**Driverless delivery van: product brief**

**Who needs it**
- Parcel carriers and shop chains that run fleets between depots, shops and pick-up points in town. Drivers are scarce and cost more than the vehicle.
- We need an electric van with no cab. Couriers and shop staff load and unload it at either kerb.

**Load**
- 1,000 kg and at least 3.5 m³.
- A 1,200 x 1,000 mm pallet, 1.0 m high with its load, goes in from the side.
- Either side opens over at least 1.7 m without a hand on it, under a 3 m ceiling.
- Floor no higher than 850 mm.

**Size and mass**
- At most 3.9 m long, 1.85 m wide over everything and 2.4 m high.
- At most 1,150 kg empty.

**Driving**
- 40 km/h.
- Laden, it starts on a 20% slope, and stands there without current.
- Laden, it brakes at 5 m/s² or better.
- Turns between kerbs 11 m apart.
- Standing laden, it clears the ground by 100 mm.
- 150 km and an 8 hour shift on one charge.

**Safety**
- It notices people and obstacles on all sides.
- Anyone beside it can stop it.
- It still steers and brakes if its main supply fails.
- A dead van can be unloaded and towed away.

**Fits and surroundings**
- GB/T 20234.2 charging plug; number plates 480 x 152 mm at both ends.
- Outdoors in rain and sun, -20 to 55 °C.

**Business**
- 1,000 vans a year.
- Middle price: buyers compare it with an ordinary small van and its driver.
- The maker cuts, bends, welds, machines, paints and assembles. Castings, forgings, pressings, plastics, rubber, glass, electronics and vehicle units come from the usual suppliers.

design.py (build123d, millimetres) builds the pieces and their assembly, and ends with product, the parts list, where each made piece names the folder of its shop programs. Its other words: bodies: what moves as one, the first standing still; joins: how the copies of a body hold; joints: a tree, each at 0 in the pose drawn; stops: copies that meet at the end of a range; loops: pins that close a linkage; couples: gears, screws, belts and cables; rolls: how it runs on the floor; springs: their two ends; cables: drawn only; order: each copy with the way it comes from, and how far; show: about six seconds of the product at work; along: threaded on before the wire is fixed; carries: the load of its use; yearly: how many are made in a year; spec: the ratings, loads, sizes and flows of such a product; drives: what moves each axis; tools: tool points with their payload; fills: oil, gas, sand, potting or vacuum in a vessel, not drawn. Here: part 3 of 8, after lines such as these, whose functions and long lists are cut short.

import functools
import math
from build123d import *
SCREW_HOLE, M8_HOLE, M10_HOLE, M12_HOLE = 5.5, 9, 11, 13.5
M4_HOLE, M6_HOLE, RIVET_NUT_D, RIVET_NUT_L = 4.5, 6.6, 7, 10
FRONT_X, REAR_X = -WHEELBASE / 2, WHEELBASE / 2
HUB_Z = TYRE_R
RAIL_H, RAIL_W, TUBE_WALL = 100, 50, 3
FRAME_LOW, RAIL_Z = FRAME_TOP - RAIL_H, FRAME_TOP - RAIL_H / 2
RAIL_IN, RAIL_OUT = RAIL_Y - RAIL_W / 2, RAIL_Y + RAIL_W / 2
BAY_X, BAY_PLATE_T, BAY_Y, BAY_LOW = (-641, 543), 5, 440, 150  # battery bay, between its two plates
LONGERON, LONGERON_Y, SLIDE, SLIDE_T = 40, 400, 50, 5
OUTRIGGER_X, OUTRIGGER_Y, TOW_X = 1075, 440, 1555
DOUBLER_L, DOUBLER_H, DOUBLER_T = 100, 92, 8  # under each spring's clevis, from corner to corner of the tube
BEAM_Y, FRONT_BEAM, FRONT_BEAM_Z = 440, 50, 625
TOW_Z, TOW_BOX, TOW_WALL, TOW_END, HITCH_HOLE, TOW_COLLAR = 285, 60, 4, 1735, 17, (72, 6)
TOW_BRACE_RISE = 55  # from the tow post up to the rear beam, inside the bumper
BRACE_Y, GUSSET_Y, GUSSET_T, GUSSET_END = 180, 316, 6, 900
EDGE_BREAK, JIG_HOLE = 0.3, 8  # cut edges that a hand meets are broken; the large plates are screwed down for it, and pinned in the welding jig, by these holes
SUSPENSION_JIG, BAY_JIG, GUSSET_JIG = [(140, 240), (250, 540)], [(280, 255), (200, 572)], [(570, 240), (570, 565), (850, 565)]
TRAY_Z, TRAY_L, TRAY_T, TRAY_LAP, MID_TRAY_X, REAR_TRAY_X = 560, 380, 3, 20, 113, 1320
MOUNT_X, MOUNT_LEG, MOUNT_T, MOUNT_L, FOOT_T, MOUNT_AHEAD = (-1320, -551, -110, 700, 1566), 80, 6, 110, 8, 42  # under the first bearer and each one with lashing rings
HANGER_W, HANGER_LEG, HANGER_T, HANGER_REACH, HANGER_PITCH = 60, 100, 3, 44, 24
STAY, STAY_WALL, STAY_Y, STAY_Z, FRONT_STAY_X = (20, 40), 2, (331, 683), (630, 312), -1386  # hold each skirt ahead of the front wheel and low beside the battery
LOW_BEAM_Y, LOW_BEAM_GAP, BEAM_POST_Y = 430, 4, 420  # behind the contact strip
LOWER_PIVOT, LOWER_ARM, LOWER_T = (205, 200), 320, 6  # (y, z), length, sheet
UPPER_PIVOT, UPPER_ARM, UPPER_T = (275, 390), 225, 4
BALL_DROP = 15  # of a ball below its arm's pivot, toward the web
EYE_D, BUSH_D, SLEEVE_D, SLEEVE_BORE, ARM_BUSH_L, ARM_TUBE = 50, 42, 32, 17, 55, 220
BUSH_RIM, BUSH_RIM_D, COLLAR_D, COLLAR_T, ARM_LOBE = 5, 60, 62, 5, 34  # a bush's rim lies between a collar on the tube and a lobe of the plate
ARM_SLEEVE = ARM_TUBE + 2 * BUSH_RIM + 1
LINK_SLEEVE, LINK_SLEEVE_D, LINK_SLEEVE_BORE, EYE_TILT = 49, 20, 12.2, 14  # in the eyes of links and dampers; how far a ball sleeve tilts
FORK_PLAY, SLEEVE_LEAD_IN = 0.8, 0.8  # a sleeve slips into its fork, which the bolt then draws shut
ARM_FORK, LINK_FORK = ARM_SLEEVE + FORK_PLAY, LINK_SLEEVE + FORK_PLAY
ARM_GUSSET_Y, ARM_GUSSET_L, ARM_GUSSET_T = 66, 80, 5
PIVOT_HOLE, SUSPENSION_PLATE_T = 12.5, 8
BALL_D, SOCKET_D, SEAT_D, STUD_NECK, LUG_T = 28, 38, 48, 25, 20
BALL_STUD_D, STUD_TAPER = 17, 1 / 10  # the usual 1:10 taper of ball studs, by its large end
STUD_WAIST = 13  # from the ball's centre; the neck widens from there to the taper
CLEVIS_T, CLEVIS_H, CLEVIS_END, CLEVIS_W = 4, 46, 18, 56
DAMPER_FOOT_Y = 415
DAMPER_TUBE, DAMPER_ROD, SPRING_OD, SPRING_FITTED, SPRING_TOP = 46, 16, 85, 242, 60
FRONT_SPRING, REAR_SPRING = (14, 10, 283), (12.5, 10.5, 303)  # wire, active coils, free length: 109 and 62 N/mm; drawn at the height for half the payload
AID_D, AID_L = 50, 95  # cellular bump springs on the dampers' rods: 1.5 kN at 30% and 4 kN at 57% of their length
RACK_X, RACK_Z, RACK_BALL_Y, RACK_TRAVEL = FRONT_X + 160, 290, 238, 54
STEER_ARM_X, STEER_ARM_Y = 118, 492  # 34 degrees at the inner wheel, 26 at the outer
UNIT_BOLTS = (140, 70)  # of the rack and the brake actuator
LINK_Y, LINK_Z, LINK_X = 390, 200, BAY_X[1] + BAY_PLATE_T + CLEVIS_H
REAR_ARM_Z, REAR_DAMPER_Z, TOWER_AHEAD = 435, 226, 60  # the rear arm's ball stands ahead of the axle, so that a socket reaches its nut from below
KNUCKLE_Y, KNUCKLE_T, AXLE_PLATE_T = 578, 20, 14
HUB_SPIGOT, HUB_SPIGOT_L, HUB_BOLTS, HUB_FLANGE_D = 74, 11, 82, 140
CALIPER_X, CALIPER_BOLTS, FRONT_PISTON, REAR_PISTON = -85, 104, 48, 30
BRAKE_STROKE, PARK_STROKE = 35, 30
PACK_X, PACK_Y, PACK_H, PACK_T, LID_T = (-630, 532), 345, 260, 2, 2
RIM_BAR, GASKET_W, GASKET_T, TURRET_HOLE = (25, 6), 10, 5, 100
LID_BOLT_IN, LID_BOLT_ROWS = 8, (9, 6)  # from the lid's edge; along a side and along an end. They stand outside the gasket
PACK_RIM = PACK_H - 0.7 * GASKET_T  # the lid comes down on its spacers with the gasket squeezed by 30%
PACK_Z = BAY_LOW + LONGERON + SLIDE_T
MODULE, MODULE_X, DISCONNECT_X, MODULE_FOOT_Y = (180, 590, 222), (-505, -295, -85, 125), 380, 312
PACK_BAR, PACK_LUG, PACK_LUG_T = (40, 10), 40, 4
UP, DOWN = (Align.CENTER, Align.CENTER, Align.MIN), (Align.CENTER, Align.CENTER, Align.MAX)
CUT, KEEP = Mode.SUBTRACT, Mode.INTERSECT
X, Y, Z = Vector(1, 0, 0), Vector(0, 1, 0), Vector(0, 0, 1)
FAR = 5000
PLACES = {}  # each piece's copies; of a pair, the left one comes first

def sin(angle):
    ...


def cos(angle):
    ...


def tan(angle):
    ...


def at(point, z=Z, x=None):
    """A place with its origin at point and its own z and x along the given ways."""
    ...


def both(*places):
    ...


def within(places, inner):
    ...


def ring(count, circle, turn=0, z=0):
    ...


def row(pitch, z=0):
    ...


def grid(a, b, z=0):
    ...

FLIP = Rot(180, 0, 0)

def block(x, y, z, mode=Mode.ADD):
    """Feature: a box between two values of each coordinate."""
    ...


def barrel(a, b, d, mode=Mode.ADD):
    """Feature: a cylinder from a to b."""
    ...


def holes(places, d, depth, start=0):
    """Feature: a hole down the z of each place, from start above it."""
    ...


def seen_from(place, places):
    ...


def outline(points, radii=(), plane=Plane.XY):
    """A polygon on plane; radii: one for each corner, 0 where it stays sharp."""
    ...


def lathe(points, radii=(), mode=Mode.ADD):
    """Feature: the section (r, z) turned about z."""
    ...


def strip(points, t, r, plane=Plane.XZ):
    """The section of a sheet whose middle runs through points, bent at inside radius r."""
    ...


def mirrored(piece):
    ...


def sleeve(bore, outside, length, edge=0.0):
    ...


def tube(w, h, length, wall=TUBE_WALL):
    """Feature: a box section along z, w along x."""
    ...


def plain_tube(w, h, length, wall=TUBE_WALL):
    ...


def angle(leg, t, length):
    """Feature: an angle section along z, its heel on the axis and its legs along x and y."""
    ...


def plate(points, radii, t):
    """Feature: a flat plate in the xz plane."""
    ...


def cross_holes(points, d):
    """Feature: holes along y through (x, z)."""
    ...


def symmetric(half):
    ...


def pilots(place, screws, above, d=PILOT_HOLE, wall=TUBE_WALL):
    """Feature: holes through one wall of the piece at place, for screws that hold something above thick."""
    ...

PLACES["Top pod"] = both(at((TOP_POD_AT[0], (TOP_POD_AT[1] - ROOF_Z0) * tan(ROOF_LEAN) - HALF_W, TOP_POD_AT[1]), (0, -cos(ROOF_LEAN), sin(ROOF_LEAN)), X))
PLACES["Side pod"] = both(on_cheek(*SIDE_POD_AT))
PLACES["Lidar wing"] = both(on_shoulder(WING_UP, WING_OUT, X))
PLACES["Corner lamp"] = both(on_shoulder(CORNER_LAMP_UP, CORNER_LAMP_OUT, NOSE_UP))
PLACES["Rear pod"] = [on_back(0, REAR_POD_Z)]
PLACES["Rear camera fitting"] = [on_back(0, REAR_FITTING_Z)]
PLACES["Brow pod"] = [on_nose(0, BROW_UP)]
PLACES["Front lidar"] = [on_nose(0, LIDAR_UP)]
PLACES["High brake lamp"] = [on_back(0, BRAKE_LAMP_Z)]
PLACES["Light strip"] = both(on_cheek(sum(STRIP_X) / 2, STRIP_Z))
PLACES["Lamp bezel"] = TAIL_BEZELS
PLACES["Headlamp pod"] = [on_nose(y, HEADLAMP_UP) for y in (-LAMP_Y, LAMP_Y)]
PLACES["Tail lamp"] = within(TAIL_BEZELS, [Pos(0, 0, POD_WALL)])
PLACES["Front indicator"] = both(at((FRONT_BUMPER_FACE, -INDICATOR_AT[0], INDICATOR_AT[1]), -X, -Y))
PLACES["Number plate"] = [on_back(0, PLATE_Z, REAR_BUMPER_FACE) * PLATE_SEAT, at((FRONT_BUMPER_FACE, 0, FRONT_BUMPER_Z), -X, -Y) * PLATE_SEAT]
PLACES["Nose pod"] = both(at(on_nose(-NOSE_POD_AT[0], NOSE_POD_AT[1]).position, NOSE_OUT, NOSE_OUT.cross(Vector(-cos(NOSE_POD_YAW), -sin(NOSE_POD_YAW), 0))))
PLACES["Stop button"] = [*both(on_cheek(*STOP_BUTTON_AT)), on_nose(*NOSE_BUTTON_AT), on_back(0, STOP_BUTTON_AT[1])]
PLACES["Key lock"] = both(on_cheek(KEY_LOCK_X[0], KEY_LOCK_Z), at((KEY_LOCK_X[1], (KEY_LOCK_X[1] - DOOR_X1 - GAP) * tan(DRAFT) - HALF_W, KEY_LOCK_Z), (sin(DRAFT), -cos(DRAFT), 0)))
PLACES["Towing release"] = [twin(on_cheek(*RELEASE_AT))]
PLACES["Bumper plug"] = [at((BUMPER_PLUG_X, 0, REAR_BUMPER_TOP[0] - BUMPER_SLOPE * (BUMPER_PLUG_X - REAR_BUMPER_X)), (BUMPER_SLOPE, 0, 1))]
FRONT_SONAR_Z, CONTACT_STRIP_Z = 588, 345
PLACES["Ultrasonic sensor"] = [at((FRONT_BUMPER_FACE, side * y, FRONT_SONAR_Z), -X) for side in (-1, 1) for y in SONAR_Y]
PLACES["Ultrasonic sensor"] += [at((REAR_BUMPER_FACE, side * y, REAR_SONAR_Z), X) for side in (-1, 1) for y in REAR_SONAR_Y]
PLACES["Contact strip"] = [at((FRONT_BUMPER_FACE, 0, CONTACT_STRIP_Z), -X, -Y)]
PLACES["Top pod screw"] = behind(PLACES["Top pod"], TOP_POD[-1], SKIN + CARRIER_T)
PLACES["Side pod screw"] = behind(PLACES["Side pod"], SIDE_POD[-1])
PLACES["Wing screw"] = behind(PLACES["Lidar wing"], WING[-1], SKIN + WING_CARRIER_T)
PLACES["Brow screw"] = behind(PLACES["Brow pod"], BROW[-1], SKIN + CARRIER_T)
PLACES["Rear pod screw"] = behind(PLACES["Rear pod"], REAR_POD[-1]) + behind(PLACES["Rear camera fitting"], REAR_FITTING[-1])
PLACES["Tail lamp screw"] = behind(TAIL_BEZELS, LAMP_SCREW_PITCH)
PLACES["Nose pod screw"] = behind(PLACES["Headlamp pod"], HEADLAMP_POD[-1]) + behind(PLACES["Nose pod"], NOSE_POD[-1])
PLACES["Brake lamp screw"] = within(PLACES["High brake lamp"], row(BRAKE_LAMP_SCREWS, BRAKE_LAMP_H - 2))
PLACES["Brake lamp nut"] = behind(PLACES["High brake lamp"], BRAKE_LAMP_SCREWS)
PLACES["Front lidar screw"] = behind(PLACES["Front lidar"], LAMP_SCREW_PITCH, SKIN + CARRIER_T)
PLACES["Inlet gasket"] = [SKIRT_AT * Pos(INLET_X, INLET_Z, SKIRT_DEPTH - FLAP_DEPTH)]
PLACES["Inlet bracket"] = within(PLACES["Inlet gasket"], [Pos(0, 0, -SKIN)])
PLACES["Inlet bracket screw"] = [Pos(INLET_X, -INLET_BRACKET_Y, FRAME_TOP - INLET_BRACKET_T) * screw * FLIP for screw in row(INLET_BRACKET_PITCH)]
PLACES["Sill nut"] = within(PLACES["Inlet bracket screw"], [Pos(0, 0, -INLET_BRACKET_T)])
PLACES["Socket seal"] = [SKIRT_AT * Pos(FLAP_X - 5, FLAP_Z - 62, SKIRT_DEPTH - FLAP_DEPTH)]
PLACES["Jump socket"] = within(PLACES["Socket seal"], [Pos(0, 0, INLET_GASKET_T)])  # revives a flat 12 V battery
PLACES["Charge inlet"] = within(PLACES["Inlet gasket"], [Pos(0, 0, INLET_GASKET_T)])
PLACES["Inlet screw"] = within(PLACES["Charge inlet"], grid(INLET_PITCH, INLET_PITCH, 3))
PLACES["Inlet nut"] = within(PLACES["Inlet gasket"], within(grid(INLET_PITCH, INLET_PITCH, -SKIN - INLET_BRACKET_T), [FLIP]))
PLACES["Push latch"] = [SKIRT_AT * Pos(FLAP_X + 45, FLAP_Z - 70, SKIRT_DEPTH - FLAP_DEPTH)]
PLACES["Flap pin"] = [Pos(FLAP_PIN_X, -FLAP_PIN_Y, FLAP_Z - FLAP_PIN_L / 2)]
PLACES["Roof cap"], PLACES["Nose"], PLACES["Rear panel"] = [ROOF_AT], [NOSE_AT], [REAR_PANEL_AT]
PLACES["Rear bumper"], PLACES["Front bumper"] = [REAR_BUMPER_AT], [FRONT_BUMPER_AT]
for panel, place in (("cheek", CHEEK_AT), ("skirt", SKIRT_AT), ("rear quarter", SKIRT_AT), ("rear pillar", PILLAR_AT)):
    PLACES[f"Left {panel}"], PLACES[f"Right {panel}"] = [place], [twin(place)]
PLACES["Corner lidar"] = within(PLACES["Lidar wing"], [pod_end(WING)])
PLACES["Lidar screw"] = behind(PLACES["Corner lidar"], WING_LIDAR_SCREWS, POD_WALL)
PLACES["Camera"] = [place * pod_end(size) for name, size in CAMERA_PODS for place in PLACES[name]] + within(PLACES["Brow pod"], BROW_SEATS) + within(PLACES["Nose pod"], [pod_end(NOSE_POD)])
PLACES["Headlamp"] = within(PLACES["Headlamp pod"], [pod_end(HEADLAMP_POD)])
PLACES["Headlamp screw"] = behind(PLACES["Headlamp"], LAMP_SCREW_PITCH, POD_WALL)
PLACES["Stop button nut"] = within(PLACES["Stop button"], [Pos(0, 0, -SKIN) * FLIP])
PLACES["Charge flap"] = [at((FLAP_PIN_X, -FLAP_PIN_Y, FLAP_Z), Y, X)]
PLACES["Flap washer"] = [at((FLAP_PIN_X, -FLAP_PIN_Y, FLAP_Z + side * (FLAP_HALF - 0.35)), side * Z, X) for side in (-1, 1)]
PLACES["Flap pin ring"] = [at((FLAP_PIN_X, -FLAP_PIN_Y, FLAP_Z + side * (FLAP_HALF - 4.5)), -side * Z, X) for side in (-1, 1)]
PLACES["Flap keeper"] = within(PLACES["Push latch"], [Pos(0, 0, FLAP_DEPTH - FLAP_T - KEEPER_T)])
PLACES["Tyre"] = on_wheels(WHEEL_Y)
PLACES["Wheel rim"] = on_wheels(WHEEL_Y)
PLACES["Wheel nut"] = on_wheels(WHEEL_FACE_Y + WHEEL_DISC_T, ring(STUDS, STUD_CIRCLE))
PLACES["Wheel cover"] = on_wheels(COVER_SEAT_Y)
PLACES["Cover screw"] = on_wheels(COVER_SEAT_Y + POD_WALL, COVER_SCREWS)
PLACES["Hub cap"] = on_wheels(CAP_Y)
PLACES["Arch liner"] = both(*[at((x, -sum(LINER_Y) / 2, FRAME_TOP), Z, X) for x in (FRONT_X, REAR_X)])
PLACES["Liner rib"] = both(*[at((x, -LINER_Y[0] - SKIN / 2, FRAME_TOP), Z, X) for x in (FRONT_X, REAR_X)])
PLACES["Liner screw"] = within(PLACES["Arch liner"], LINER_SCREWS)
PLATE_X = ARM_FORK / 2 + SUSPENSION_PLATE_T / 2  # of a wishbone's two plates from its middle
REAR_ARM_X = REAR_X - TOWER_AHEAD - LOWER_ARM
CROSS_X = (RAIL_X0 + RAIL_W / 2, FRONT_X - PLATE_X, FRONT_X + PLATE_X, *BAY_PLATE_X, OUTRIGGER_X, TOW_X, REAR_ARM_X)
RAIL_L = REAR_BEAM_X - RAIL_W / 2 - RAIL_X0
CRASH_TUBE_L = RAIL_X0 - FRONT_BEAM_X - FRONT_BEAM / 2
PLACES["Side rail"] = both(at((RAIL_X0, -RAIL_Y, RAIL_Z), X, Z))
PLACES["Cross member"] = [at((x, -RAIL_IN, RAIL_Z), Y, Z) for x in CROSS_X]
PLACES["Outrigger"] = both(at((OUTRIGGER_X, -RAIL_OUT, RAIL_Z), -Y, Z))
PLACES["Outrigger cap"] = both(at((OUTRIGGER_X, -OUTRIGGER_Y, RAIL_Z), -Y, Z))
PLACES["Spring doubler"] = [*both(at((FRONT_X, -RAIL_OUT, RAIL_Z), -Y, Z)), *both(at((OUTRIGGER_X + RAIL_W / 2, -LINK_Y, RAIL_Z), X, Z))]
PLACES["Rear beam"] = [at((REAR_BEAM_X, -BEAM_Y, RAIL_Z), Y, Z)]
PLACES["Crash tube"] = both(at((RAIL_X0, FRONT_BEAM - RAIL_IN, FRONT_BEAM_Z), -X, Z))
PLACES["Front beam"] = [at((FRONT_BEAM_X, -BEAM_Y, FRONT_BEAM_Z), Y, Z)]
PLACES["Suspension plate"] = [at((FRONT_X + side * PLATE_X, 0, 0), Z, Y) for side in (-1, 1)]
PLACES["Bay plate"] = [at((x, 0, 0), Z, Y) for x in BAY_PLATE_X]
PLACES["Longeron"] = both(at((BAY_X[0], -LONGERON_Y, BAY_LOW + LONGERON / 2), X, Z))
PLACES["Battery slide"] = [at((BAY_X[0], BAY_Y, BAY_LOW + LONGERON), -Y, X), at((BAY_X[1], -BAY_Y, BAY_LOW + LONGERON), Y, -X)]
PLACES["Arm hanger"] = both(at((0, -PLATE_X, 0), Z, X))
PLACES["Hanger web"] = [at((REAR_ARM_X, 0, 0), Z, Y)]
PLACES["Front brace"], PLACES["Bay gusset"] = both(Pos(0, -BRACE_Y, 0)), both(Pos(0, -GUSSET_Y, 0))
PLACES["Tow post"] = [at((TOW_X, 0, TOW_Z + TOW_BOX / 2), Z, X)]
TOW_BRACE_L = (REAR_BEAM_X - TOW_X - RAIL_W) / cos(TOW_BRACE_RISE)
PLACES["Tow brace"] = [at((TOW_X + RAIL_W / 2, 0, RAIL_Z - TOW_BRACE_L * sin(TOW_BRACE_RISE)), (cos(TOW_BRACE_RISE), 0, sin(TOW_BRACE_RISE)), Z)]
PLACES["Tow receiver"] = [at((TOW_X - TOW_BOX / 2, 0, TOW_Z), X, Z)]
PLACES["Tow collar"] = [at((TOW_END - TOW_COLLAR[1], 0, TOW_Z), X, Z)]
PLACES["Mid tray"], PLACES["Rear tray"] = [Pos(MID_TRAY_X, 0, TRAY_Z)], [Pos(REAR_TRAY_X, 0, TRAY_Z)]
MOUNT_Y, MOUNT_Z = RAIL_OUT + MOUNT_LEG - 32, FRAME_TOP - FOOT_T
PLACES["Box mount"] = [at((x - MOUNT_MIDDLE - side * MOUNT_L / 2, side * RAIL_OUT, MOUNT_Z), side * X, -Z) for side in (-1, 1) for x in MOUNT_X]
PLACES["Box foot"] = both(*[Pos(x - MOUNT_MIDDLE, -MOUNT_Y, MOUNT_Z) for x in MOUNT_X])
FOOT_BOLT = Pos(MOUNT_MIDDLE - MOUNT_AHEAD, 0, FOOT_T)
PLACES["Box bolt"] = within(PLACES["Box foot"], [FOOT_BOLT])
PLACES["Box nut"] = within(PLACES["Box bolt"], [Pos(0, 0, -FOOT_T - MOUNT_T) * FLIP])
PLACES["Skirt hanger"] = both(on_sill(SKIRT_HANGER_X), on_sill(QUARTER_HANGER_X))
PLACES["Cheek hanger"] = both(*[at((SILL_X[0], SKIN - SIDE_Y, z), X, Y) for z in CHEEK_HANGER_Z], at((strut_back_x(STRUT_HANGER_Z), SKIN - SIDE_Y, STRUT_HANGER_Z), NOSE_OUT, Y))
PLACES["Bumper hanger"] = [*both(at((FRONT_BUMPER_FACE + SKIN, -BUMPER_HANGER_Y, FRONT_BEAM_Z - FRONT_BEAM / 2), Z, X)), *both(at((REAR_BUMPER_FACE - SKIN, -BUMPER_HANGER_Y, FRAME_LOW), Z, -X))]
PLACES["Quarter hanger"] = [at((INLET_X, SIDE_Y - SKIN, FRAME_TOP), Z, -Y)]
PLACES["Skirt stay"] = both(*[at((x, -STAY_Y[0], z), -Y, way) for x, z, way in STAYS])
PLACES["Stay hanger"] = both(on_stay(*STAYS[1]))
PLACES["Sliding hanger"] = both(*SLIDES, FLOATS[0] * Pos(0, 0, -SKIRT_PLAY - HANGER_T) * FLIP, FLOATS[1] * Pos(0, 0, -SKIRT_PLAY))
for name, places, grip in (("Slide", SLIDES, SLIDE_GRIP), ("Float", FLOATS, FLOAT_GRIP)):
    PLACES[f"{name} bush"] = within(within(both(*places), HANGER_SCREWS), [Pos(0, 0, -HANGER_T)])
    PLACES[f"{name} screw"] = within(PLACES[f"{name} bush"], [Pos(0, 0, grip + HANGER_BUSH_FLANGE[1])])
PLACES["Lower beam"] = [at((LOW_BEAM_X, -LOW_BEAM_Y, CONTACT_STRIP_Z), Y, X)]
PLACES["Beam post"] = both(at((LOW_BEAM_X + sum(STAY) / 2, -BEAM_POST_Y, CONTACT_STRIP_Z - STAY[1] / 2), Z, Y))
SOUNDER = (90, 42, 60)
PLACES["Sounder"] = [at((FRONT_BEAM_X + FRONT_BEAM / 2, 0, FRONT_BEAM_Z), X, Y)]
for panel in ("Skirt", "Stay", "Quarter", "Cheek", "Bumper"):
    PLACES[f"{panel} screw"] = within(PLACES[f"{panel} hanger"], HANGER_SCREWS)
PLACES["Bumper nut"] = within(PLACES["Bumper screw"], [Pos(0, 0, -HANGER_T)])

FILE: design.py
def make_skirt_stay():
    with BuildPart() as stay:
        tube(*STAY, STAY_Y[1] - STAY_Y[0], STAY_WALL)
        pilots(PLACES["Skirt stay"][1], PLACES["Stay screw"][:2], HANGER_T)
    return stay.part


def make_lower_beam():
    return plain_tube(*STAY, 2 * LOW_BEAM_Y, STAY_WALL)


def make_beam_post():
    return plain_tube(*STAY, FRONT_BEAM_Z - FRONT_BEAM / 2 - CONTACT_STRIP_Z + STAY[1] / 2, STAY_WALL)


def make_side_rail():
    return plain_tube(RAIL_H, RAIL_W, RAIL_L)


def make_cross_member():
    return plain_tube(RAIL_H, RAIL_W, 2 * RAIL_IN)


def make_outrigger():
    return plain_tube(RAIL_H, RAIL_W, OUTRIGGER_Y - RAIL_OUT)


def flat(length, width, t, r):
    """Feature: a plate with rounded corners on z = 0."""
    with BuildSketch() as shape:
        RectangleRounded(length, width, r)
    extrude(shape.sketch, t)


def make_outrigger_cap():
    """Keeps the tube's end square under the spring's twist."""
    with BuildPart() as cap:
        flat(RAIL_H - 2, RAIL_W - 2, TUBE_WALL, 3)
    return cap.part


def make_spring_doubler():
    """Leads the clevis's moment into the tube's upper and lower walls."""
    with BuildPart() as doubler:
        flat(DOUBLER_H, DOUBLER_L, DOUBLER_T, 10)
    return doubler.part


def make_crash_tube():
    return plain_tube(FRONT_BEAM, FRONT_BEAM, CRASH_TUBE_L)


def make_longeron():
    return plain_tube(LONGERON, LONGERON, BAY_X[1] - BAY_X[0])


def make_tow_post():
    return plain_tube(RAIL_W, RAIL_W, FRAME_LOW - TOW_Z - TOW_BOX / 2)


def make_tow_brace():
    """Leads the tow's pull into the rear beam, so that the post doesn't twist its cross member."""
    with BuildPart() as brace:
        add(Pos(0, 0, -RAIL_W) * plain_tube(RAIL_W, RAIL_W, TOW_BRACE_L + 2 * RAIL_W))
        for z, keep in ((0, Keep.TOP), (TOW_BRACE_L, Keep.BOTTOM)):
            split(bisect_by=Plane(origin=(0, 0, z), z_dir=(-sin(TOW_BRACE_RISE), 0, cos(TOW_BRACE_RISE))), keep=keep)
    return brace.part


def make_tow_receiver():
    length = TOW_END - TOW_X + TOW_BOX / 2
    with BuildPart() as receiver:
        tube(TOW_BOX, TOW_BOX, length, TOW_WALL)
        cross_holes([(0, length - 45)], HITCH_HOLE)
    return receiver.part


def make_tow_collar():
    side, t = TOW_COLLAR
    with BuildPart() as collar:
        with BuildSketch():
            RectangleRounded(side, side, 10)
            RectangleRounded(TOW_BOX + 0.3, TOW_BOX + 0.3, TOW_WALL + 1.15, mode=CUT)
        extrude(amount=t)
    return collar.part


def make_rear_beam():
    with BuildPart() as beam:
        tube(RAIL_H, RAIL_W, 2 * BEAM_Y)
        pilots(PLACES["Rear beam"][0], PLACES["Bumper screw"][4:], HANGER_T, RIVET_NUT_D)
    return beam.part


def make_front_beam():
    with BuildPart() as beam:
        tube(FRONT_BEAM, FRONT_BEAM, 2 * BEAM_Y)
        pilots(PLACES["Front beam"][0], PLACES["Bumper screw"][:4], HANGER_T, RIVET_NUT_D)
        pilots(PLACES["Front beam"][0], PLACES["Sounder nut"], 0, RIVET_NUT_D)
    return beam.part


def make_suspension_plate():
    (ly, lz), (uy, uz), waist = LOWER_PIVOT, UPPER_PIVOT, 200
    half = [(ly + ARM_LOBE, lz - ARM_LOBE), (ly + ARM_LOBE, lz + 25), (waist, lz + 60), (waist, uz - 58), (uy + ARM_LOBE, uz - 30), (RAIL_OUT - 6, FRAME_LOW)]
    with BuildPart() as part:
        plate(symmetric(half), (24, 24, 30, 30, 24, 0, 0, 24, 30, 30, 24, 24), SUSPENSION_PLATE_T)
        extrude(outline(symmetric([(170, uz), (200, FRAME_LOW - 45)]), (30,) * 4, Plane.XZ), 10, both=True, mode=CUT)  # lightens it and passes the harness
        cross_holes(symmetric([LOWER_PIVOT, UPPER_PIVOT]), SLEEVE_BORE)
        cross_holes([(p.position.X, RACK_Z + p.position.Y) for p in grid(*UNIT_BOLTS)], M10_HOLE)
        cross_holes(symmetric(SUSPENSION_JIG), JIG_HOLE)
    return part.part


def make_bay_plate():
    with BuildPart() as part:
        plate(symmetric([(BAY_Y, BAY_LOW), (BAY_Y, BAY_LOW + 110), (RAIL_OUT - 6, FRAME_LOW)]), (10, 30, 0, 0, 30, 10), BAY_PLATE_T)
        for side in (-1, 1):
            window = [(side * y, z) for y, z in ((135, 300), (350, 300), (275, FRAME_LOW - 35), (135, FRAME_LOW - 35))]
            extrude(outline(window, (30,) * 4, Plane.XZ), 10, both=True, mode=CUT)
        extrude(outline(symmetric([(80, 300), (80, FRAME_LOW - 35)]), (30,) * 4, Plane.XZ), 10, both=True, mode=CUT)
        cross_holes(symmetric(BAY_JIG), JIG_HOLE)
    return part.part


def make_arm_hanger():
    root = BAY_X[1] + BAY_PLATE_T
    with BuildPart() as hanger:
        plate([(root, REAR_ARM_Z - 90), (REAR_ARM_X + ARM_LOBE, REAR_ARM_Z - 28), (REAR_ARM_X + ARM_LOBE, FRAME_LOW), (root, FRAME_LOW)], (0, 24), SUSPENSION_PLATE_T)
        cross_holes([(REAR_ARM_X, REAR_ARM_Z)], SLEEVE_BORE)
    return hanger.part


def make_hanger_web():
    """Between the two hangers; takes the rear axle's side force up into the cross member, and leaves their ends free to be drawn together."""
    with BuildPart() as web:
        plate(symmetric([(ARM_FORK / 2, z) for z in (REAR_ARM_Z + 95, FRAME_LOW)]), (), SUSPENSION_PLATE_T)
    return web.part


def make_front_brace():
    """Ties the foot of the suspension plates to the first cross member against the braking force."""
    root, low = FRONT_X - PLATE_X - SUSPENSION_PLATE_T / 2, LOWER_PIVOT[1] - 25
    with BuildPart() as brace:
        plate([(root, low), (root, low + 90), (CROSS_X[0] + 21, FRAME_LOW), (CROSS_X[0] - 21, FRAME_LOW)], (), SUSPENSION_PLATE_T)
    return brace.part


def make_bay_gusset():
    """Takes a trailing link's thrust and the battery's inertia up into the side rail."""
    root, low = BAY_X[1] + BAY_PLATE_T, BAY_LOW + 10
    with BuildPart() as gusset:
        plate([(root, low), (root + 30, low), (GUSSET_END, FRAME_LOW - 30), (GUSSET_END, FRAME_LOW), (root, FRAME_LOW)], (0, 20, 20), GUSSET_T)
        window = [(root + 40, low + 130), (GUSSET_END - 95, FRAME_LOW - 45), (root + 40, FRAME_LOW - 45)]  # also lets the rear arm's bolt and its socket through
        extrude(outline(window, (20,) * 3, Plane.XZ), GUSSET_T, both=True, mode=CUT)
        cross_holes(GUSSET_JIG, JIG_HOLE)
    return gusset.part


def make_battery_slide():
    with BuildPart() as slide:
        angle(SLIDE, SLIDE_T, 2 * BAY_Y)
        pilots(PLACES["Battery slide"][0], PLACES["Battery bolt"][::2], 0, M10_HOLE, SLIDE_T)
    return slide.part


def make_box_mount():
    with BuildPart() as mount:
        angle(MOUNT_LEG, MOUNT_T, MOUNT_L)
        for side in (-1, 1):  # one hole for each side of the frame
            barrel(*[(x, MOUNT_Y - RAIL_OUT, MOUNT_L / 2 + side * FOOT_BOLT.position.X) for x in (0, MOUNT_T)], M12_HOLE, CUT)
    return mount.part


def make_box_foot():
    with BuildPart() as foot:
        with BuildSketch():
            RectangleRounded(MOUNT_L - 10, 60, 6)
        extrude(amount=FOOT_T)
        holes([FOOT_BOLT], M12_HOLE, FOOT_T)
    return foot.part


def tray(place, bolts, window=False):
    side, top = RAIL_IN - TRAY_T / 2, FRAME_LOW + TRAY_LAP - TRAY_Z
    with BuildPart() as part:
        extrude(strip([(-side, top), (-side, -TRAY_T / 2), (side, -TRAY_T / 2), (side, top)], TRAY_T, 4, Plane.YZ), TRAY_L / 2, both=True)
        holes(seen_from(place, bolts), M6_HOLE, UNIT_FOOT + TRAY_T)
        holes([Pos(side * (TRAY_L / 2 - 30), 55, 0) for side in (-1, 1)], 20, TRAY_T)  # drains
        if window:
            with BuildSketch():
                with Locations((0, 120)):
                    RectangleRounded(TRAY_L - 120, 220, 30)
            extrude(amount=-TRAY_T, mode=CUT)
    return part.part


def make_mid_tray():
    return tray(PLACES["Mid tray"][0], PLACES["Mid tray bolt"])


def make_rear_tray():
    return tray(PLACES["Rear tray"][0], PLACES["Rear tray bolt"], window=True)


# ======== Traction battery: 76.8 V lithium iron phosphate in a steel case ========

PACK_L, PACK_AT = PACK_X[1] - PACK_X[0], Pos(sum(PACK_X) / 2, 0, PACK_Z)
MODULE_Z, MODULE_FOOT = PACK_Z + PACK_T + PACK_BAR[1], 8
PACK_BAR_L, PACK_R, TURRET_Y, TURRET_D = PACK_L - 60, 3, -200, 90
PLACES["Battery tray"] = [PACK_AT]
PACK_END, LID_Y = PACK_L / 2 - RIM_BAR[0], PACK_Y + RIM_BAR[0]

PLACES["Battery end plate"] = [PACK_AT * at((side * (PACK_END - PACK_T / 2), 0, 0), Z, Y) for side in (-1, 1)]
RIM_AT = [PACK_AT * Rot(0, 0, turn) * Pos(0, 0, PACK_RIM - RIM_BAR[1] / 2) for turn in (0, 180)]
PLACES["Battery side rim"] = within(RIM_AT, [at((-PACK_L / 2, PACK_Y + RIM_BAR[0] / 2, 0), X, Z)])
PLACES["Battery end rim"] = within(RIM_AT, [at((PACK_END + RIM_BAR[0] / 2, PACK_T - PACK_Y, 0), Y, Z)])
PLACES["Battery bar"] = [at((PACK_AT.position.X - PACK_BAR_L / 2, side * MODULE_FOOT_Y, MODULE_Z - PACK_BAR[1] / 2), X, Z) for side in (-1, 1)]
PLACES["Battery lug"] = [at((PACK_X[0], PACK_Y, PACK_Z), X, Y), at((PACK_X[1], -PACK_Y, PACK_Z), -X, -Y)]
PLACES["Battery module"] = [Pos(x, 0, MODULE_Z) for x in MODULE_X]
PLACES["Battery disconnect unit"] = [Pos(DISCONNECT_X, 0, MODULE_Z)]
MODULE_BOLTS = [Pos(side * 50, side * MODULE_FOOT_Y, MODULE_FOOT) for side in (-1, 1)]
PLACES["Module bolt"] = within(PLACES["Battery module"] + PLACES["Battery disconnect unit"], MODULE_BOLTS)
PLACES["Battery lid"] = [PACK_AT * Pos(0, 0, PACK_H)]
PLACES["Lid gasket"] = [PACK_AT * Pos(0, 0, PACK_RIM)]
PLACES["Turret grommet"] = [Pos(DISCONNECT_X, TURRET_Y, PACK_Z + PACK_H + LID_T)]
LID_BOLT_X, LID_BOLT_Y = PACK_L / 2 - LID_BOLT_IN, LID_Y - LID_BOLT_IN
LID_BOLTS = [Pos(LID_BOLT_X * (2 * k / (LID_BOLT_ROWS[0] - 1) - 1), LID_BOLT_Y) for k in range(LID_BOLT_ROWS[0])] + [Pos(LID_BOLT_X, LID_BOLT_Y * (2 * k / (LID_BOLT_ROWS[1] - 1) - 1)) for k in range(1, LID_BOLT_ROWS[1] - 1)]
PLACES["Lid spacer"] = within(within(RIM_AT, LID_BOLTS), [Pos(0, 0, RIM_BAR[1] / 2)])
PLACES["Lid screw"] = within(PLACES["Lid spacer"], [Pos(0, 0, PACK_H - PACK_RIM + LID_T)])
PLACES["Battery bolt"] = both(*[Pos(x, -PACK_Y - 21, PACK_Z - SLIDE_T) * FLIP for x in (BAY_X[0] + 30, BAY_X[1] - 30)])
PLACES["Battery nut"] = within(PLACES["Battery bolt"], [Pos(0, 0, -PACK_LUG_T - SLIDE_T) * FLIP])


def make_battery_tray():
    side, wall = PACK_Y - PACK_T / 2, PACK_RIM
    with BuildPart() as part:
        extrude(strip([(-side, wall), (-side, PACK_T / 2), (side, PACK_T / 2), (side, wall)], PACK_T, PACK_R, Plane.YZ), PACK_L / 2, both=True)
    return part.part


def make_battery_end_plate():
    with BuildPart() as end:
        plate(symmetric([(PACK_Y - PACK_T, PACK_T), (PACK_Y - PACK_T, PACK_RIM)]), (PACK_R, 0, 0, PACK_R), PACK_T)
    return end.part


def make_battery_bar():
    with BuildPart() as bar:
        Box(PACK_BAR[1], PACK_BAR[0], PACK_BAR_L, align=UP)
        for place, bolts in zip(PLACES["Battery bar"], (PLACES["Module bolt"][::2], PLACES["Module bolt"][1::2])):
            pilots(place, bolts, MODULE_FOOT, 8, PACK_BAR[1])
    return bar.part


def make_battery_lug():
    with BuildPart() as lug:
        angle(PACK_LUG, PACK_LUG_T, PACK_L)
        pilots(PLACES["Battery lug"][0], PLACES["Battery bolt"][2:], SLIDE_T, M10_HOLE, PACK_LUG_T)
    return lug.part


def rim_bar(name, length):
    with BuildPart() as bar:
        Box(RIM_BAR[1], RIM_BAR[0], length, align=UP)
        holes(seen_from(PLACES[name][0], PLACES["Lid spacer"]), 6, RIM_BAR[1])
    return bar.part


def make_battery_side_rim():
    return rim_bar("Battery side rim", PACK_L)


def make_battery_end_rim():
    return rim_bar("Battery end rim", 2 * (PACK_Y - PACK_T))


def make_battery_lid():
    with BuildPart() as lid:
        flat(PACK_L, 2 * LID_Y, LID_T, 4)
        holes(seen_from(PLACES["Battery lid"][0], PLACES["Lid screw"]), 7, LID_T)
        holes([Pos(DISCONNECT_X - PACK_AT.position.X, TURRET_Y, LID_T)], TURRET_HOLE, LID_T)
    return lid.part


def gasket_frame(length, width, band, t, r=1):
    """A strip of sponge, laid round an opening of that length and width."""
    with BuildPart() as gasket:
        with BuildSketch():
            RectangleRounded(length + 2 * band, width + 2 * band, r + band)
            RectangleRounded(length, width, r, mode=CUT)
        extrude(amount=t)
    return gasket.part


def module_feet():
    block((-70, 70), (-MODULE_FOOT_Y - 14, MODULE_FOOT_Y + 14), (0, MODULE_FOOT))
    holes(MODULE_BOLTS, 9, MODULE_FOOT)


def battery_module():
    w, length, high = MODULE
    with BuildPart() as module:
        Box(w, length, high - 12, align=UP)
        with Locations(*[Pos(0, (k - 5) * length / 12, high - 12) for k in range(11)]):  # between the twelve cells
            Box(w, 2, 6, mode=CUT)
        module_feet()
        for side in (-1, 1):
            barrel((0, side * 270, high - 14), (0, side * 270, high), 20)
    return module.part


def disconnect_unit():
    with BuildPart() as unit:
        Box(MODULE[0] + 20, MODULE[1], 170, align=UP)
        module_feet()
        barrel((0, TURRET_Y, 170), (0, TURRET_Y, PACK_Z + PACK_H - MODULE_Z + 30), TURRET_D)  # plugs and service disconnect
    return unit.part


# ======== Power electronics and actuators on the trays ========

UNIT_FOOT = 5
INVERTER, CHARGER, CONVERTER, PARK_UNIT = (280, 190, 100), (280, 190, 90), (220, 150, 70), (260, 80, 80)
PLACES["Inverter"], PLACES["Parking actuator"] = [Pos(REAR_TRAY_X, -130, TRAY_Z)], [Pos(MID_TRAY_X - 34, 0, TRAY_Z)]
PLACES["Parking rod"] = PLACES["Parking actuator"]
PLACES["Charger"], PLACES["Converter"] = [Pos(MID_TRAY_X, -145, TRAY_Z)], [Pos(MID_TRAY_X, 145, TRAY_Z)]


def unit_bolts(size, count=4):
    return grid(size[0] + 24, size[1] - 30, UNIT_FOOT) if count == 4 else row(size[0] + 24, UNIT_FOOT)


PLACES["Rear tray bolt"] = within(PLACES["Inverter"], unit_bolts(INVERTER))
PLACES["Sounder screw"] = within(PLACES["Sounder"], unit_bolts(SOUNDER, 2))
PLACES["Sounder nut"] = within(PLACES["Sounder screw"], [Pos(0, 0, -UNIT_FOOT)])
PLACES["Mid tray bolt"] = [bolt for name, size in (("Charger", CHARGER), ("Converter", CONVERTER), ("Parking actuator", PARK_UNIT)) for bolt in within(PLACES[name], unit_bolts(size))]
PLACES["Tray nut"] = within(PLACES["Rear tray bolt"] + PLACES["Mid tray bolt"], [Pos(0, 0, -UNIT_FOOT - TRAY_T) * FLIP])


def footed(size, count=4):
    """Feature: a unit's foot plate."""
    with BuildSketch() as foot:
        RectangleRounded(size[0] + 46, size[1], 8)
    extrude(foot.sketch, UNIT_FOOT)
    holes(unit_bolts(size, count), M6_HOLE if count == 4 else SCREW_HOLE, UNIT_FOOT)


def cased_unit(size, count=4, fins=0):
    length, width, high = size
    with BuildPart() as unit:
        with BuildSketch():
            RectangleRounded(length, width, 8)
        extrude(amount=high)
        if fins:
            with Locations(*[Pos(0, (k - (fins - 1) / 2) * (width - 30) / fins, high) for k in range(fins)]):
                Box(length, 0.7 * (width - 30) / fins, 0.5 * high, mode=CUT)
        else:
            fillet(unit.faces().sort_by(Axis.Z)[-1].edges(), 5)
        footed(size, count)
    return unit.part


PARK_AXIS_Z, PARK_CABLE_Y = 40, 28
PARK_YOKE_X, PARK_RELEASE_X = PARK_UNIT[0] / 2 + PARK_STROKE + 35, -PARK_UNIT[0] / 2 - 10


def parking_actuator():
    """A motor and a self-locking screw pull the cables, and a release cable trips its nut. They stay undrawn inside."""
    (length, width, _), stop = PARK_UNIT, (PARK_YOKE_X + 22, PARK_YOKE_X + 30)
    with BuildPart() as unit:
        add(cased_unit(PARK_UNIT))
        block((length / 2 + 15, stop[1]), (-width / 2, width / 2), (0, UNIT_FOOT))
        block((length / 2, stop[1]), (-8, 8), (0, 28))
        block(stop, (-width / 2, width / 2), (0, PARK_AXIS_Z + 12))  # the cables' sheaths bear on it
        for side in (-1, 1):
            barrel(*[(x, side * PARK_CABLE_Y, PARK_AXIS_Z) for x in stop], 10, CUT)
        barrel((-length / 2, 0, PARK_AXIS_Z), (PARK_RELEASE_X, 0, PARK_AXIS_Z), 12)  # the release cable's abutment
        barrel((0, 0, PARK_AXIS_Z), (PARK_STROKE + 20, 0, PARK_AXIS_Z), 30.2, CUT)
        barrel((0, 0, PARK_AXIS_Z), (length, 0, PARK_AXIS_Z), 14.1, CUT)
    return unit.part


def parking_rod():
    with BuildPart() as rod:
        barrel((PARK_STROKE, 0, PARK_AXIS_Z), (PARK_STROKE + 20, 0, PARK_AXIS_Z), 30)
        barrel((PARK_STROKE, 0, PARK_AXIS_Z), (PARK_YOKE_X, 0, PARK_AXIS_Z), 14)
        block((PARK_YOKE_X, PARK_YOKE_X + 12), (-35, 35), (PARK_AXIS_Z - 8, PARK_AXIS_Z + 8))  # equaliser for the two cables
    return rod.part


# ======== Suspension and steering ========

# A wishbone pivots about its own y and reaches along x; its flanges and its ball's stud point along z.
LOWER_AT = both(at((FRONT_X, -LOWER_PIVOT[0], LOWER_PIVOT[1]), Z, -Y))
UPPER_AT = both(at((FRONT_X, -UPPER_PIVOT[0], UPPER_PIVOT[1]), -Z, -Y))
REAR_ARM_AT = at((REAR_ARM_X, 0, REAR_ARM_Z), -Z, X)
ARMS = [*LOWER_AT, *UPPER_AT, REAR_ARM_AT]
BALLS = [arm * Pos(length, 0, -BALL_DROP) for arm, length in zip(ARMS, (LOWER_ARM, LOWER_ARM, UPPER_ARM, UPPER_ARM, LOWER_ARM))]
ALONG_Y = Rot(-90, 0, 0)
LINK_EYES = both(Pos(LINK_X, -LINK_Y, LINK_Z), Pos(REAR_X, -LINK_Y, LINK_Z))


def along(length):
    """Centres a piece of that length on a pivot."""
    return ALONG_Y * Pos(0, 0, -length / 2)


def bush_pair(length):
    return [Rot(90 * side, 0, 0) * Pos(0, 0, length / 2) for side in (-1, 1)]


PLACES["Long wishbone"] = [*LOWER_AT, REAR_ARM_AT]
PLACES["Short wishbone"] = UPPER_AT
PLACES["Wishbone tube"] = within(ARMS, [along(ARM_TUBE)])
PLACES["Wishbone gusset"] = within(ARMS, [Pos(0, side * ARM_GUSSET_Y, 0) for side in (-1, 1)])
PLACES["Wishbone sleeve"] = within(ARMS, [along(ARM_SLEEVE)])
PLACES["Wishbone bush"] = within(ARMS, bush_pair(ARM_TUBE))
PLACES["Thrust collar"] = within(PLACES["Wishbone bush"], [Pos(0, 0, -COLLAR_T)])
PLACES["Ball joint seat"] = PLACES["Ball joint socket"] = PLACES["Ball joint stud"] = BALLS
STUD_NUT = Pos(0, 0, STUD_NECK + LUG_T)
PLACES["Ball joint nut"] = within(BALLS, [STUD_NUT])
ARM_GRIP = ARM_FORK + 2 * SUSPENSION_PLATE_T
PLACES["Wishbone bolt"] = [at(arm.position + way * (ARM_GRIP / 2), way) for arm, way in zip(ARMS, (-X, -X, -X, -X, -Y))]
PLACES["Wishbone nut"] = within(PLACES["Wishbone bolt"], [Pos(0, 0, -ARM_GRIP) * FLIP])


def wishbone(length, t, root, tip, high):
    """A channel of sheet that narrows from half-width root at the pivot to tip at the ball."""
    web, r = -EYE_D / 2 - t / 2, 2 * t
    start, end = EYE_D / 2 + 5, length + 12
    with BuildPart() as arm:
        half = [(-10, root), (start, root), (end, tip), (length + 32, tip - 16)]
        extrude(outline(half + [(x, -y) for x, y in half[::-1]], (5, 0, 0, 14, 14, 0, 0, 5), Plane.XY.offset(web)), t / 2, both=True)
        for side in (-1, 1):
            way = Vector(end - start, side * (tip - root), 0)
            section = Plane(origin=(start, side * root, web), x_dir=way.cross(Z).normalized() * -1, z_dir=way)
            flange = [(-side * 2, 0), (side * (r + t / 2), 0), (side * (r + t / 2), high - t / 2)]
            extrude(strip(flange, t, r, section), way.length, dir=way.normalized())
        low = web + t / 2 + r + 9
        extrude(outline([(length - 80, web + high), (length + 40, web + high), (length + 40, low), (length, low)], plane=Plane.XZ), FAR, both=True, mode=CUT)
        holes([Pos(length, 0, 0)], SEAT_D + 0.3, EYE_D)
    return arm.part


def make_long_wishbone():
    with BuildPart() as arm:
        add(wishbone(LOWER_ARM, LOWER_T, 82, 36, 37))
        holes([Pos(105, 0, 0)], 76, EYE_D)
    return arm.part


def make_short_wishbone():
    with BuildPart() as arm:
        add(wishbone(UPPER_ARM, UPPER_T, 86, 42, 34))
        holes([Pos(125, 0, 0)], SPRING_OD + 19, EYE_D)  # the spring stands in it
    return arm.part


def make_wishbone_gusset():
    """Stands on the web and reaches round the tube, so that the arm's force doesn't bend the sheet."""
    r = EYE_D / 2
    with BuildPart() as gusset:
        plate([(12, -r), (ARM_GUSSET_L, -r), (ARM_GUSSET_L, 6 - r), (12, r + 8), (4, r + 8), (4, 0), (12, 0)], (0, 0, 3, 8, 3), ARM_GUSSET_T)
        cross_holes([(0, 0)], EYE_D)
    return gusset.part


def make_wishbone_tube():
    return sleeve(BUSH_D, EYE_D, ARM_TUBE)


def make_thrust_collar():
    return sleeve(EYE_D + 0.3, COLLAR_D, COLLAR_T)


def make_wishbone_sleeve():
    return sleeve(SLEEVE_BORE, SLEEVE_D, ARM_SLEEVE, SLEEVE_LEAD_IN)


def make_damper_sleeve():
    return sleeve(LINK_SLEEVE_BORE, LINK_SLEEVE_D, LINK_SLEEVE, SLEEVE_LEAD_IN)


def wishbone_bush():
    r, tight = SLEEVE_D / 2 + 0.05, BUSH_D / 2 + 0.25
    with BuildPart() as bush:
        lathe([(r, BUSH_RIM), (BUSH_RIM_D / 2, BUSH_RIM), (BUSH_RIM_D / 2, 0), (tight, 0), (tight, 1 - ARM_BUSH_L), (tight - 1, -ARM_BUSH_L), (r, -ARM_BUSH_L)])
    return bush.part


SEAT_SPAN, CLIP_D, CLIP_T = (-17, 5), 36, 1.75  # DIN 471, 38
CLIP_AT = Pos(0, 0, SEAT_SPAN[1] + 0.05)
PLACES["Ball joint clip"] = within(BALLS, [CLIP_AT])


def make_ball_joint_seat():
    (low, top), r, big = SEAT_SPAN, SOCKET_D / 2, SEAT_D / 2
    with BuildPart() as seat:
        lathe([(r + 0.5, low), (big - 0.5, low), (big, low + 0.5), (big, top - 0.5), (big - 0.5, top), (r + 0.5, top), (r, top - 0.5), (r, low + 0.5)])
    return seat.part


def socket_shell():
    """Feature: the outside of a press-in joint, with its shoulder and its circlip groove."""
    (low, top), r = SEAT_SPAN, SOCKET_D / 2
    groove = [(r + 0.04, top), (CLIP_D / 2, top), (CLIP_D / 2, top + CLIP_T + 0.1), (r, top + CLIP_T + 0.1)]
    lathe([(0, low - 3), (22, low - 3), (22, low), (r + 0.04, low), *groove, (r, top + 3), (r - 1, top + 4), (0, top + 4)])


def ball_joint_socket():
    with BuildPart() as socket:
        socket_shell()
        Sphere(BALL_D / 2 + 0.05, mode=CUT)
    return socket.part


def ball_eye(place):
    """Feature: the room for a ball sleeve along the z of place, flared to let it tilt."""
    r = LINK_SLEEVE_D / 2 + 0.4
    with Locations(place):
        Sphere(BALL_D / 2 + 0.05, mode=CUT)
    with Locations(place, place * FLIP):
        Cone(r, r + 20 * tan(EYE_TILT), 20, align=UP, mode=CUT)


def ball_sleeve():
    with BuildPart() as ball:
        add(Pos(0, 0, -LINK_SLEEVE / 2) * sleeve(0, LINK_SLEEVE_D, LINK_SLEEVE, SLEEVE_LEAD_IN))
        Sphere(BALL_D / 2)
        Cylinder(LINK_SLEEVE_BORE / 2, LINK_SLEEVE, mode=CUT)
    return ball.part


def circlip():
    with BuildPart() as clip:
        add(sleeve(CLIP_D, CLIP_D + 8.4, CLIP_T))
        block((0, CLIP_D), (-2, 2), (0, CLIP_T), CUT)
    return clip.part


def ball_stud():
    top, seat = STUD_NECK + LUG_T, [(BALL_STUD_D / 2 - STUD_TAPER * z / 2, STUD_NECK + z) for z in (-3, LUG_T - 2)]
    with BuildPart() as stud:
        Sphere(BALL_D / 2)
        lathe([(0, 0), (7, 0), (7, STUD_WAIST), *seat, (7, top - 2), (7, top + 16), (0, top + 16)])
    return stud.part


def taper_seats(places):
    """Feature: a seat for a ball stud through a lug whose middle is at each place; it narrows along the place's z."""
    with Locations(*places):
        Cone(BALL_STUD_D / 2, (BALL_STUD_D - STUD_TAPER * LUG_T) / 2, LUG_T, mode=CUT)


# A clevis stands on z = 0; its bolt runs along y.
CLEVIS_EYE = Pos(0, 0, CLEVIS_H)
CLEVIS_GRIP = LINK_FORK + 2 * CLEVIS_T
PLACES["Arm clevis"] = both(at((FRONT_X, -DAMPER_FOOT_Y, LOWER_PIVOT[1] - EYE_D / 2), Z, Y))
PLACES["Frame clevis"] = [*within(PLACES["Spring doubler"], [Pos(0, 0, DOUBLER_T)]), *both(at((LINK_X - CLEVIS_H, -LINK_Y, LINK_Z), X, Z))]
DAMPER_TOPS = [(clevis * CLEVIS_EYE).position for clevis in PLACES["Frame clevis"][:4]]
DAMPER_FEET = [(clevis * CLEVIS_EYE).position for clevis in PLACES["Arm clevis"]] + [Vector(top.X, top.Y, REAR_DAMPER_Z) for top in DAMPER_TOPS[2:]]
DAMPERS = [at(foot, top - foot, way) for foot, top, way in zip(DAMPER_FEET, DAMPER_TOPS, (Y, -Y, X, X))]
FRONT_DAMPER_L, REAR_DAMPER_L = [(DAMPER_TOPS[k] - DAMPER_FEET[k]).length for k in (0, 2)]
for end, places, length in (("Front", DAMPERS[:2], FRONT_DAMPER_L), ("Rear", DAMPERS[2:], REAR_DAMPER_L)):
    PLACES[f"{end} damper body"] = places
    PLACES[f"{end} damper rod"] = within(places, [Pos(0, 0, length)])
    PLACES[f"{end} spring"] = within(places, [Pos(0, 0, length - SPRING_TOP - SPRING_FITTED)])
    PLACES[f"{end} bump spring"] = within(places, [Pos(0, 0, length - SPRING_TOP - 8) * FLIP])
SPRING_SEAT_H, LOCK_RING_H = 12, 7
PLACES["Spring seat"] = PLACES["Front spring"] + PLACES["Rear spring"]
PLACES["Seat lock ring"] = within(PLACES["Spring seat"], [Pos(0, 0, -SPRING_SEAT_H - LOCK_RING_H)])
AXLE_BRACKET_T = CLEVIS_T
EYE_WAYS = (-X, -X, Y, -Y)
EYE_BOLTS = [*zip(DAMPER_FEET, EYE_WAYS), *zip(DAMPER_TOPS, (-X, -X, -Y, Y)), *zip([eye.position for eye in LINK_EYES], (-Y, Y, Y, -Y))]
PLACES["Eye bolt"] = [at(point + way * (CLEVIS_GRIP / 2), way) for point, way in EYE_BOLTS]
PLACES["Damper sleeve"] = [at(point - way * (LINK_SLEEVE / 2), way) for point, way in EYE_BOLTS[0:2] + EYE_BOLTS[4:6]]
PLACES["Rear damper ball"] = [at(point, way) for point, way in EYE_BOLTS[2:4] + EYE_BOLTS[6:8]]
PLACES["Eye nut"] = within(PLACES["Eye bolt"], [Pos(0, 0, -CLEVIS_GRIP) * FLIP])


def make_clevis():
    side = (LINK_FORK + CLEVIS_T) / 2
    with BuildPart() as clevis:
        extrude(strip([(-side, CLEVIS_H + CLEVIS_END), (-side, CLEVIS_T / 2), (side, CLEVIS_T / 2), (side, CLEVIS_H + CLEVIS_END)], CLEVIS_T, 4, Plane.YZ), CLEVIS_W / 2, both=True)
        extrude(outline(symmetric([(CLEVIS_W / 2, 0), (CLEVIS_W / 2, CLEVIS_H + CLEVIS_END)]), (0, CLEVIS_END, CLEVIS_END, 0), Plane.XZ), FAR, both=True, mode=KEEP)
        cross_holes([(0, CLEVIS_H)], PIVOT_HOLE)
    return clevis.part


PISTON_Z, PISTON_H, DAMPER_BODY_L, SEAT_THREAD, SEAT_SPAN_Z = 150, 20, 245, 56, (90, 140)


def damper_eye(ball):
    """Feature: a bushed eye, or the spherical one that lets a rear damper follow the axle's roll."""
    half = 12 if ball else 15
    barrel((0, -half, 0), (0, half, 0), 36)
    if ball:
        ball_eye(ALONG_Y)
    else:
        barrel((0, 0.4 - LINK_SLEEVE / 2, 0), (0, LINK_SLEEVE / 2 - 0.4, 0), 26)
        cross_holes([(0, 0)], LINK_SLEEVE_D + 0.1)


def damper_body(stroke, ball=False):
    r, top, low = DAMPER_TUBE / 2, PISTON_Z + PISTON_H - stroke[0], PISTON_Z - stroke[1]
    with BuildPart() as body:
        outside = [(0, 10), (12, 10), (12, 26), (r, 34), (r, SEAT_SPAN_Z[0]), *[(SEAT_THREAD / 2, z) for z in SEAT_SPAN_Z], (r, SEAT_SPAN_Z[1]), (r, DAMPER_BODY_L)]
        lathe(outside + [(DAMPER_ROD / 2 + 0.05, DAMPER_BODY_L), (DAMPER_ROD / 2 + 0.05, top), (r - 3, top), (r - 3, low), (0, low)])
        damper_eye(ball)
    return body.part


def damper_rod(length, ball=False):
    piston, r = PISTON_Z - length, DAMPER_ROD / 2
    with BuildPart() as rod:
        seat = [(r, -SPRING_TOP - 8), (28, -SPRING_TOP - 8), (28, -SPRING_TOP), (44, -SPRING_TOP), (44, 4 - SPRING_TOP), (12, 12 - SPRING_TOP), (12, -10), (0, -10)]
        lathe([(0, piston), (DAMPER_TUBE / 2 - 3.05, piston), (DAMPER_TUBE / 2 - 3.05, piston + PISTON_H), (r, piston + PISTON_H), *seat])
        damper_eye(ball)
    return rod.part


def bump_spring():
    r, big = DAMPER_ROD / 2, AID_D / 2
    folds = [(big - k / 2 - 5 * (k % 2), 20 + k * (AID_L - 20) / 6) for k in range(7)]
    with BuildPart() as aid:
        lathe([(r, 0), (big, 0), *folds, (r, AID_L)])
    return aid.part


def make_front_spring():
    return sleeve(SPRING_OD - 2 * FRONT_SPRING[0], SPRING_OD, SPRING_FITTED)


def make_rear_spring():
    return sleeve(SPRING_OD - 2 * REAR_SPRING[0], SPRING_OD, SPRING_FITTED)


def spring_seat():
    with BuildPart() as seat:
        lathe([(SEAT_THREAD / 2, 0), (44, 0), (44, -5), (34, -SPRING_SEAT_H), (SEAT_THREAD / 2, -SPRING_SEAT_H)])
    return seat.part


def seat_lock_ring():
    """Jammed against the seat with a hook spanner once the ride height is set."""
    with BuildPart() as lock:
        add(sleeve(SEAT_THREAD, 70, LOCK_RING_H))
        holes(ring(4, 70, z=LOCK_RING_H), 6, LOCK_RING_H)
    return lock.part


# A knuckle's z points outward from the face that carries the hub.
KNUCKLE_AT = both(at((FRONT_X, -KNUCKLE_Y, HUB_Z), -Y, X))
TIE_ROD_ENDS = both(at((FRONT_X + STEER_ARM_X, -STEER_ARM_Y, RACK_Z), Z, (RACK_X - FRONT_X - STEER_ARM_X, STEER_ARM_Y - RACK_BALL_Y, 0)))
HUB_HOLES = grid(HUB_BOLTS, HUB_BOLTS)

CALIPER_HOLES = [Pos(CALIPER_X, side * CALIPER_BOLTS / 2, 0) for side in (-1, 1)]
CALIPER_EARS = [(CALIPER_X - 17, -CALIPER_BOLTS / 2 - 17), (CALIPER_X - 17, 17 - CALIPER_BOLTS / 2), (-72, -28), (-72, 28), (CALIPER_X - 17, CALIPER_BOLTS / 2 - 17), (CALIPER_X - 17, CALIPER_BOLTS / 2 + 17)]
EAR_RADII = (14, 10, 8, 8, 10, 14)
PLACES["Left knuckle"], PLACES["Right knuckle"] = KNUCKLE_AT[:1], KNUCKLE_AT[1:]
KNUCKLE_LUGS = seen_from(KNUCKLE_AT[0], [ball * Pos(0, 0, STUD_NECK + LUG_T / 2) for ball in (BALLS[0], BALLS[2], TIE_ROD_ENDS[0])])


def knuckle_casting(stock=0.0):
    """The knuckle as cast: a plate with three lugs, with stock on the hub's face."""
    low, top, arm = [lug.position for lug in KNUCKLE_LUGS]
    half = LUG_T / 2
    with BuildPart() as knuckle:
        shape = [*CALIPER_EARS, (-52, 68), (-32, top.Y + half), (32, top.Y + half), (58, 60), (arm.X + 20, arm.Y + half), (arm.X + 20, arm.Y - half), (64, -24), (58, -58), (32, low.Y - half), (-32, low.Y - half), (-52, -68)]
        extrude(outline(shape, (*EAR_RADII, 20, 0, 0, 20, 0, 0, 20, 16, 0, 0, 20), Plane.XY.offset(stock)), -KNUCKLE_T - stock)
        for lug, root in ((low, 32), (top, 32), (arm, 20)):
            side = [(lug.X - root, -KNUCKLE_T), (lug.X + root, -KNUCKLE_T), (lug.X + 18, lug.Z - 18), (lug.X - 18, lug.Z - 18)]
            extrude(outline(side, (0, 0, 15, 15), Plane.XZ.offset(-lug.Y)), half, both=True)
        holes([Pos(0, 0, stock)], HUB_SPIGOT - 2 * stock, KNUCKLE_T + stock)
    return knuckle.part


def make_left_knuckle():
    with BuildPart() as knuckle:
        add(knuckle_casting())
        holes(HUB_HOLES + CALIPER_HOLES, M10_HOLE, KNUCKLE_T)
        taper_seats(KNUCKLE_LUGS)
    return knuckle.part


def make_right_knuckle():
    return mirrored(make_left_knuckle())


# The rack lies along y behind the rear suspension plate; the brake actuator is on the front one.
RACK_AT = Pos(RACK_X, 0, RACK_Z)
RACK_FOOT = FRONT_X + PLATE_X + SUSPENSION_PLATE_T / 2 - RACK_X
RACK_D, RACK_BOOT_Y, RACK_SOCKET = 26, RACK_BALL_Y, 18
RACK_BALLS = [Vector(RACK_X, side * RACK_BALL_Y, RACK_Z) for side in (-1, 1)]
TIE_ROD_L = (TIE_ROD_ENDS[0].position - RACK_BALLS[0]).length
PLACES["Steering rack housing"] = PLACES["Steering rack"] = [RACK_AT]
PLACES["Tie rod"] = [at(ball, end.position - ball, Z) for ball, end in zip(RACK_BALLS, TIE_ROD_ENDS)]
PLACES["Tie rod end"] = PLACES["Tie rod end stud"] = TIE_ROD_ENDS
PLACES["Tie rod end nut"] = within(TIE_ROD_ENDS, [STUD_NUT])
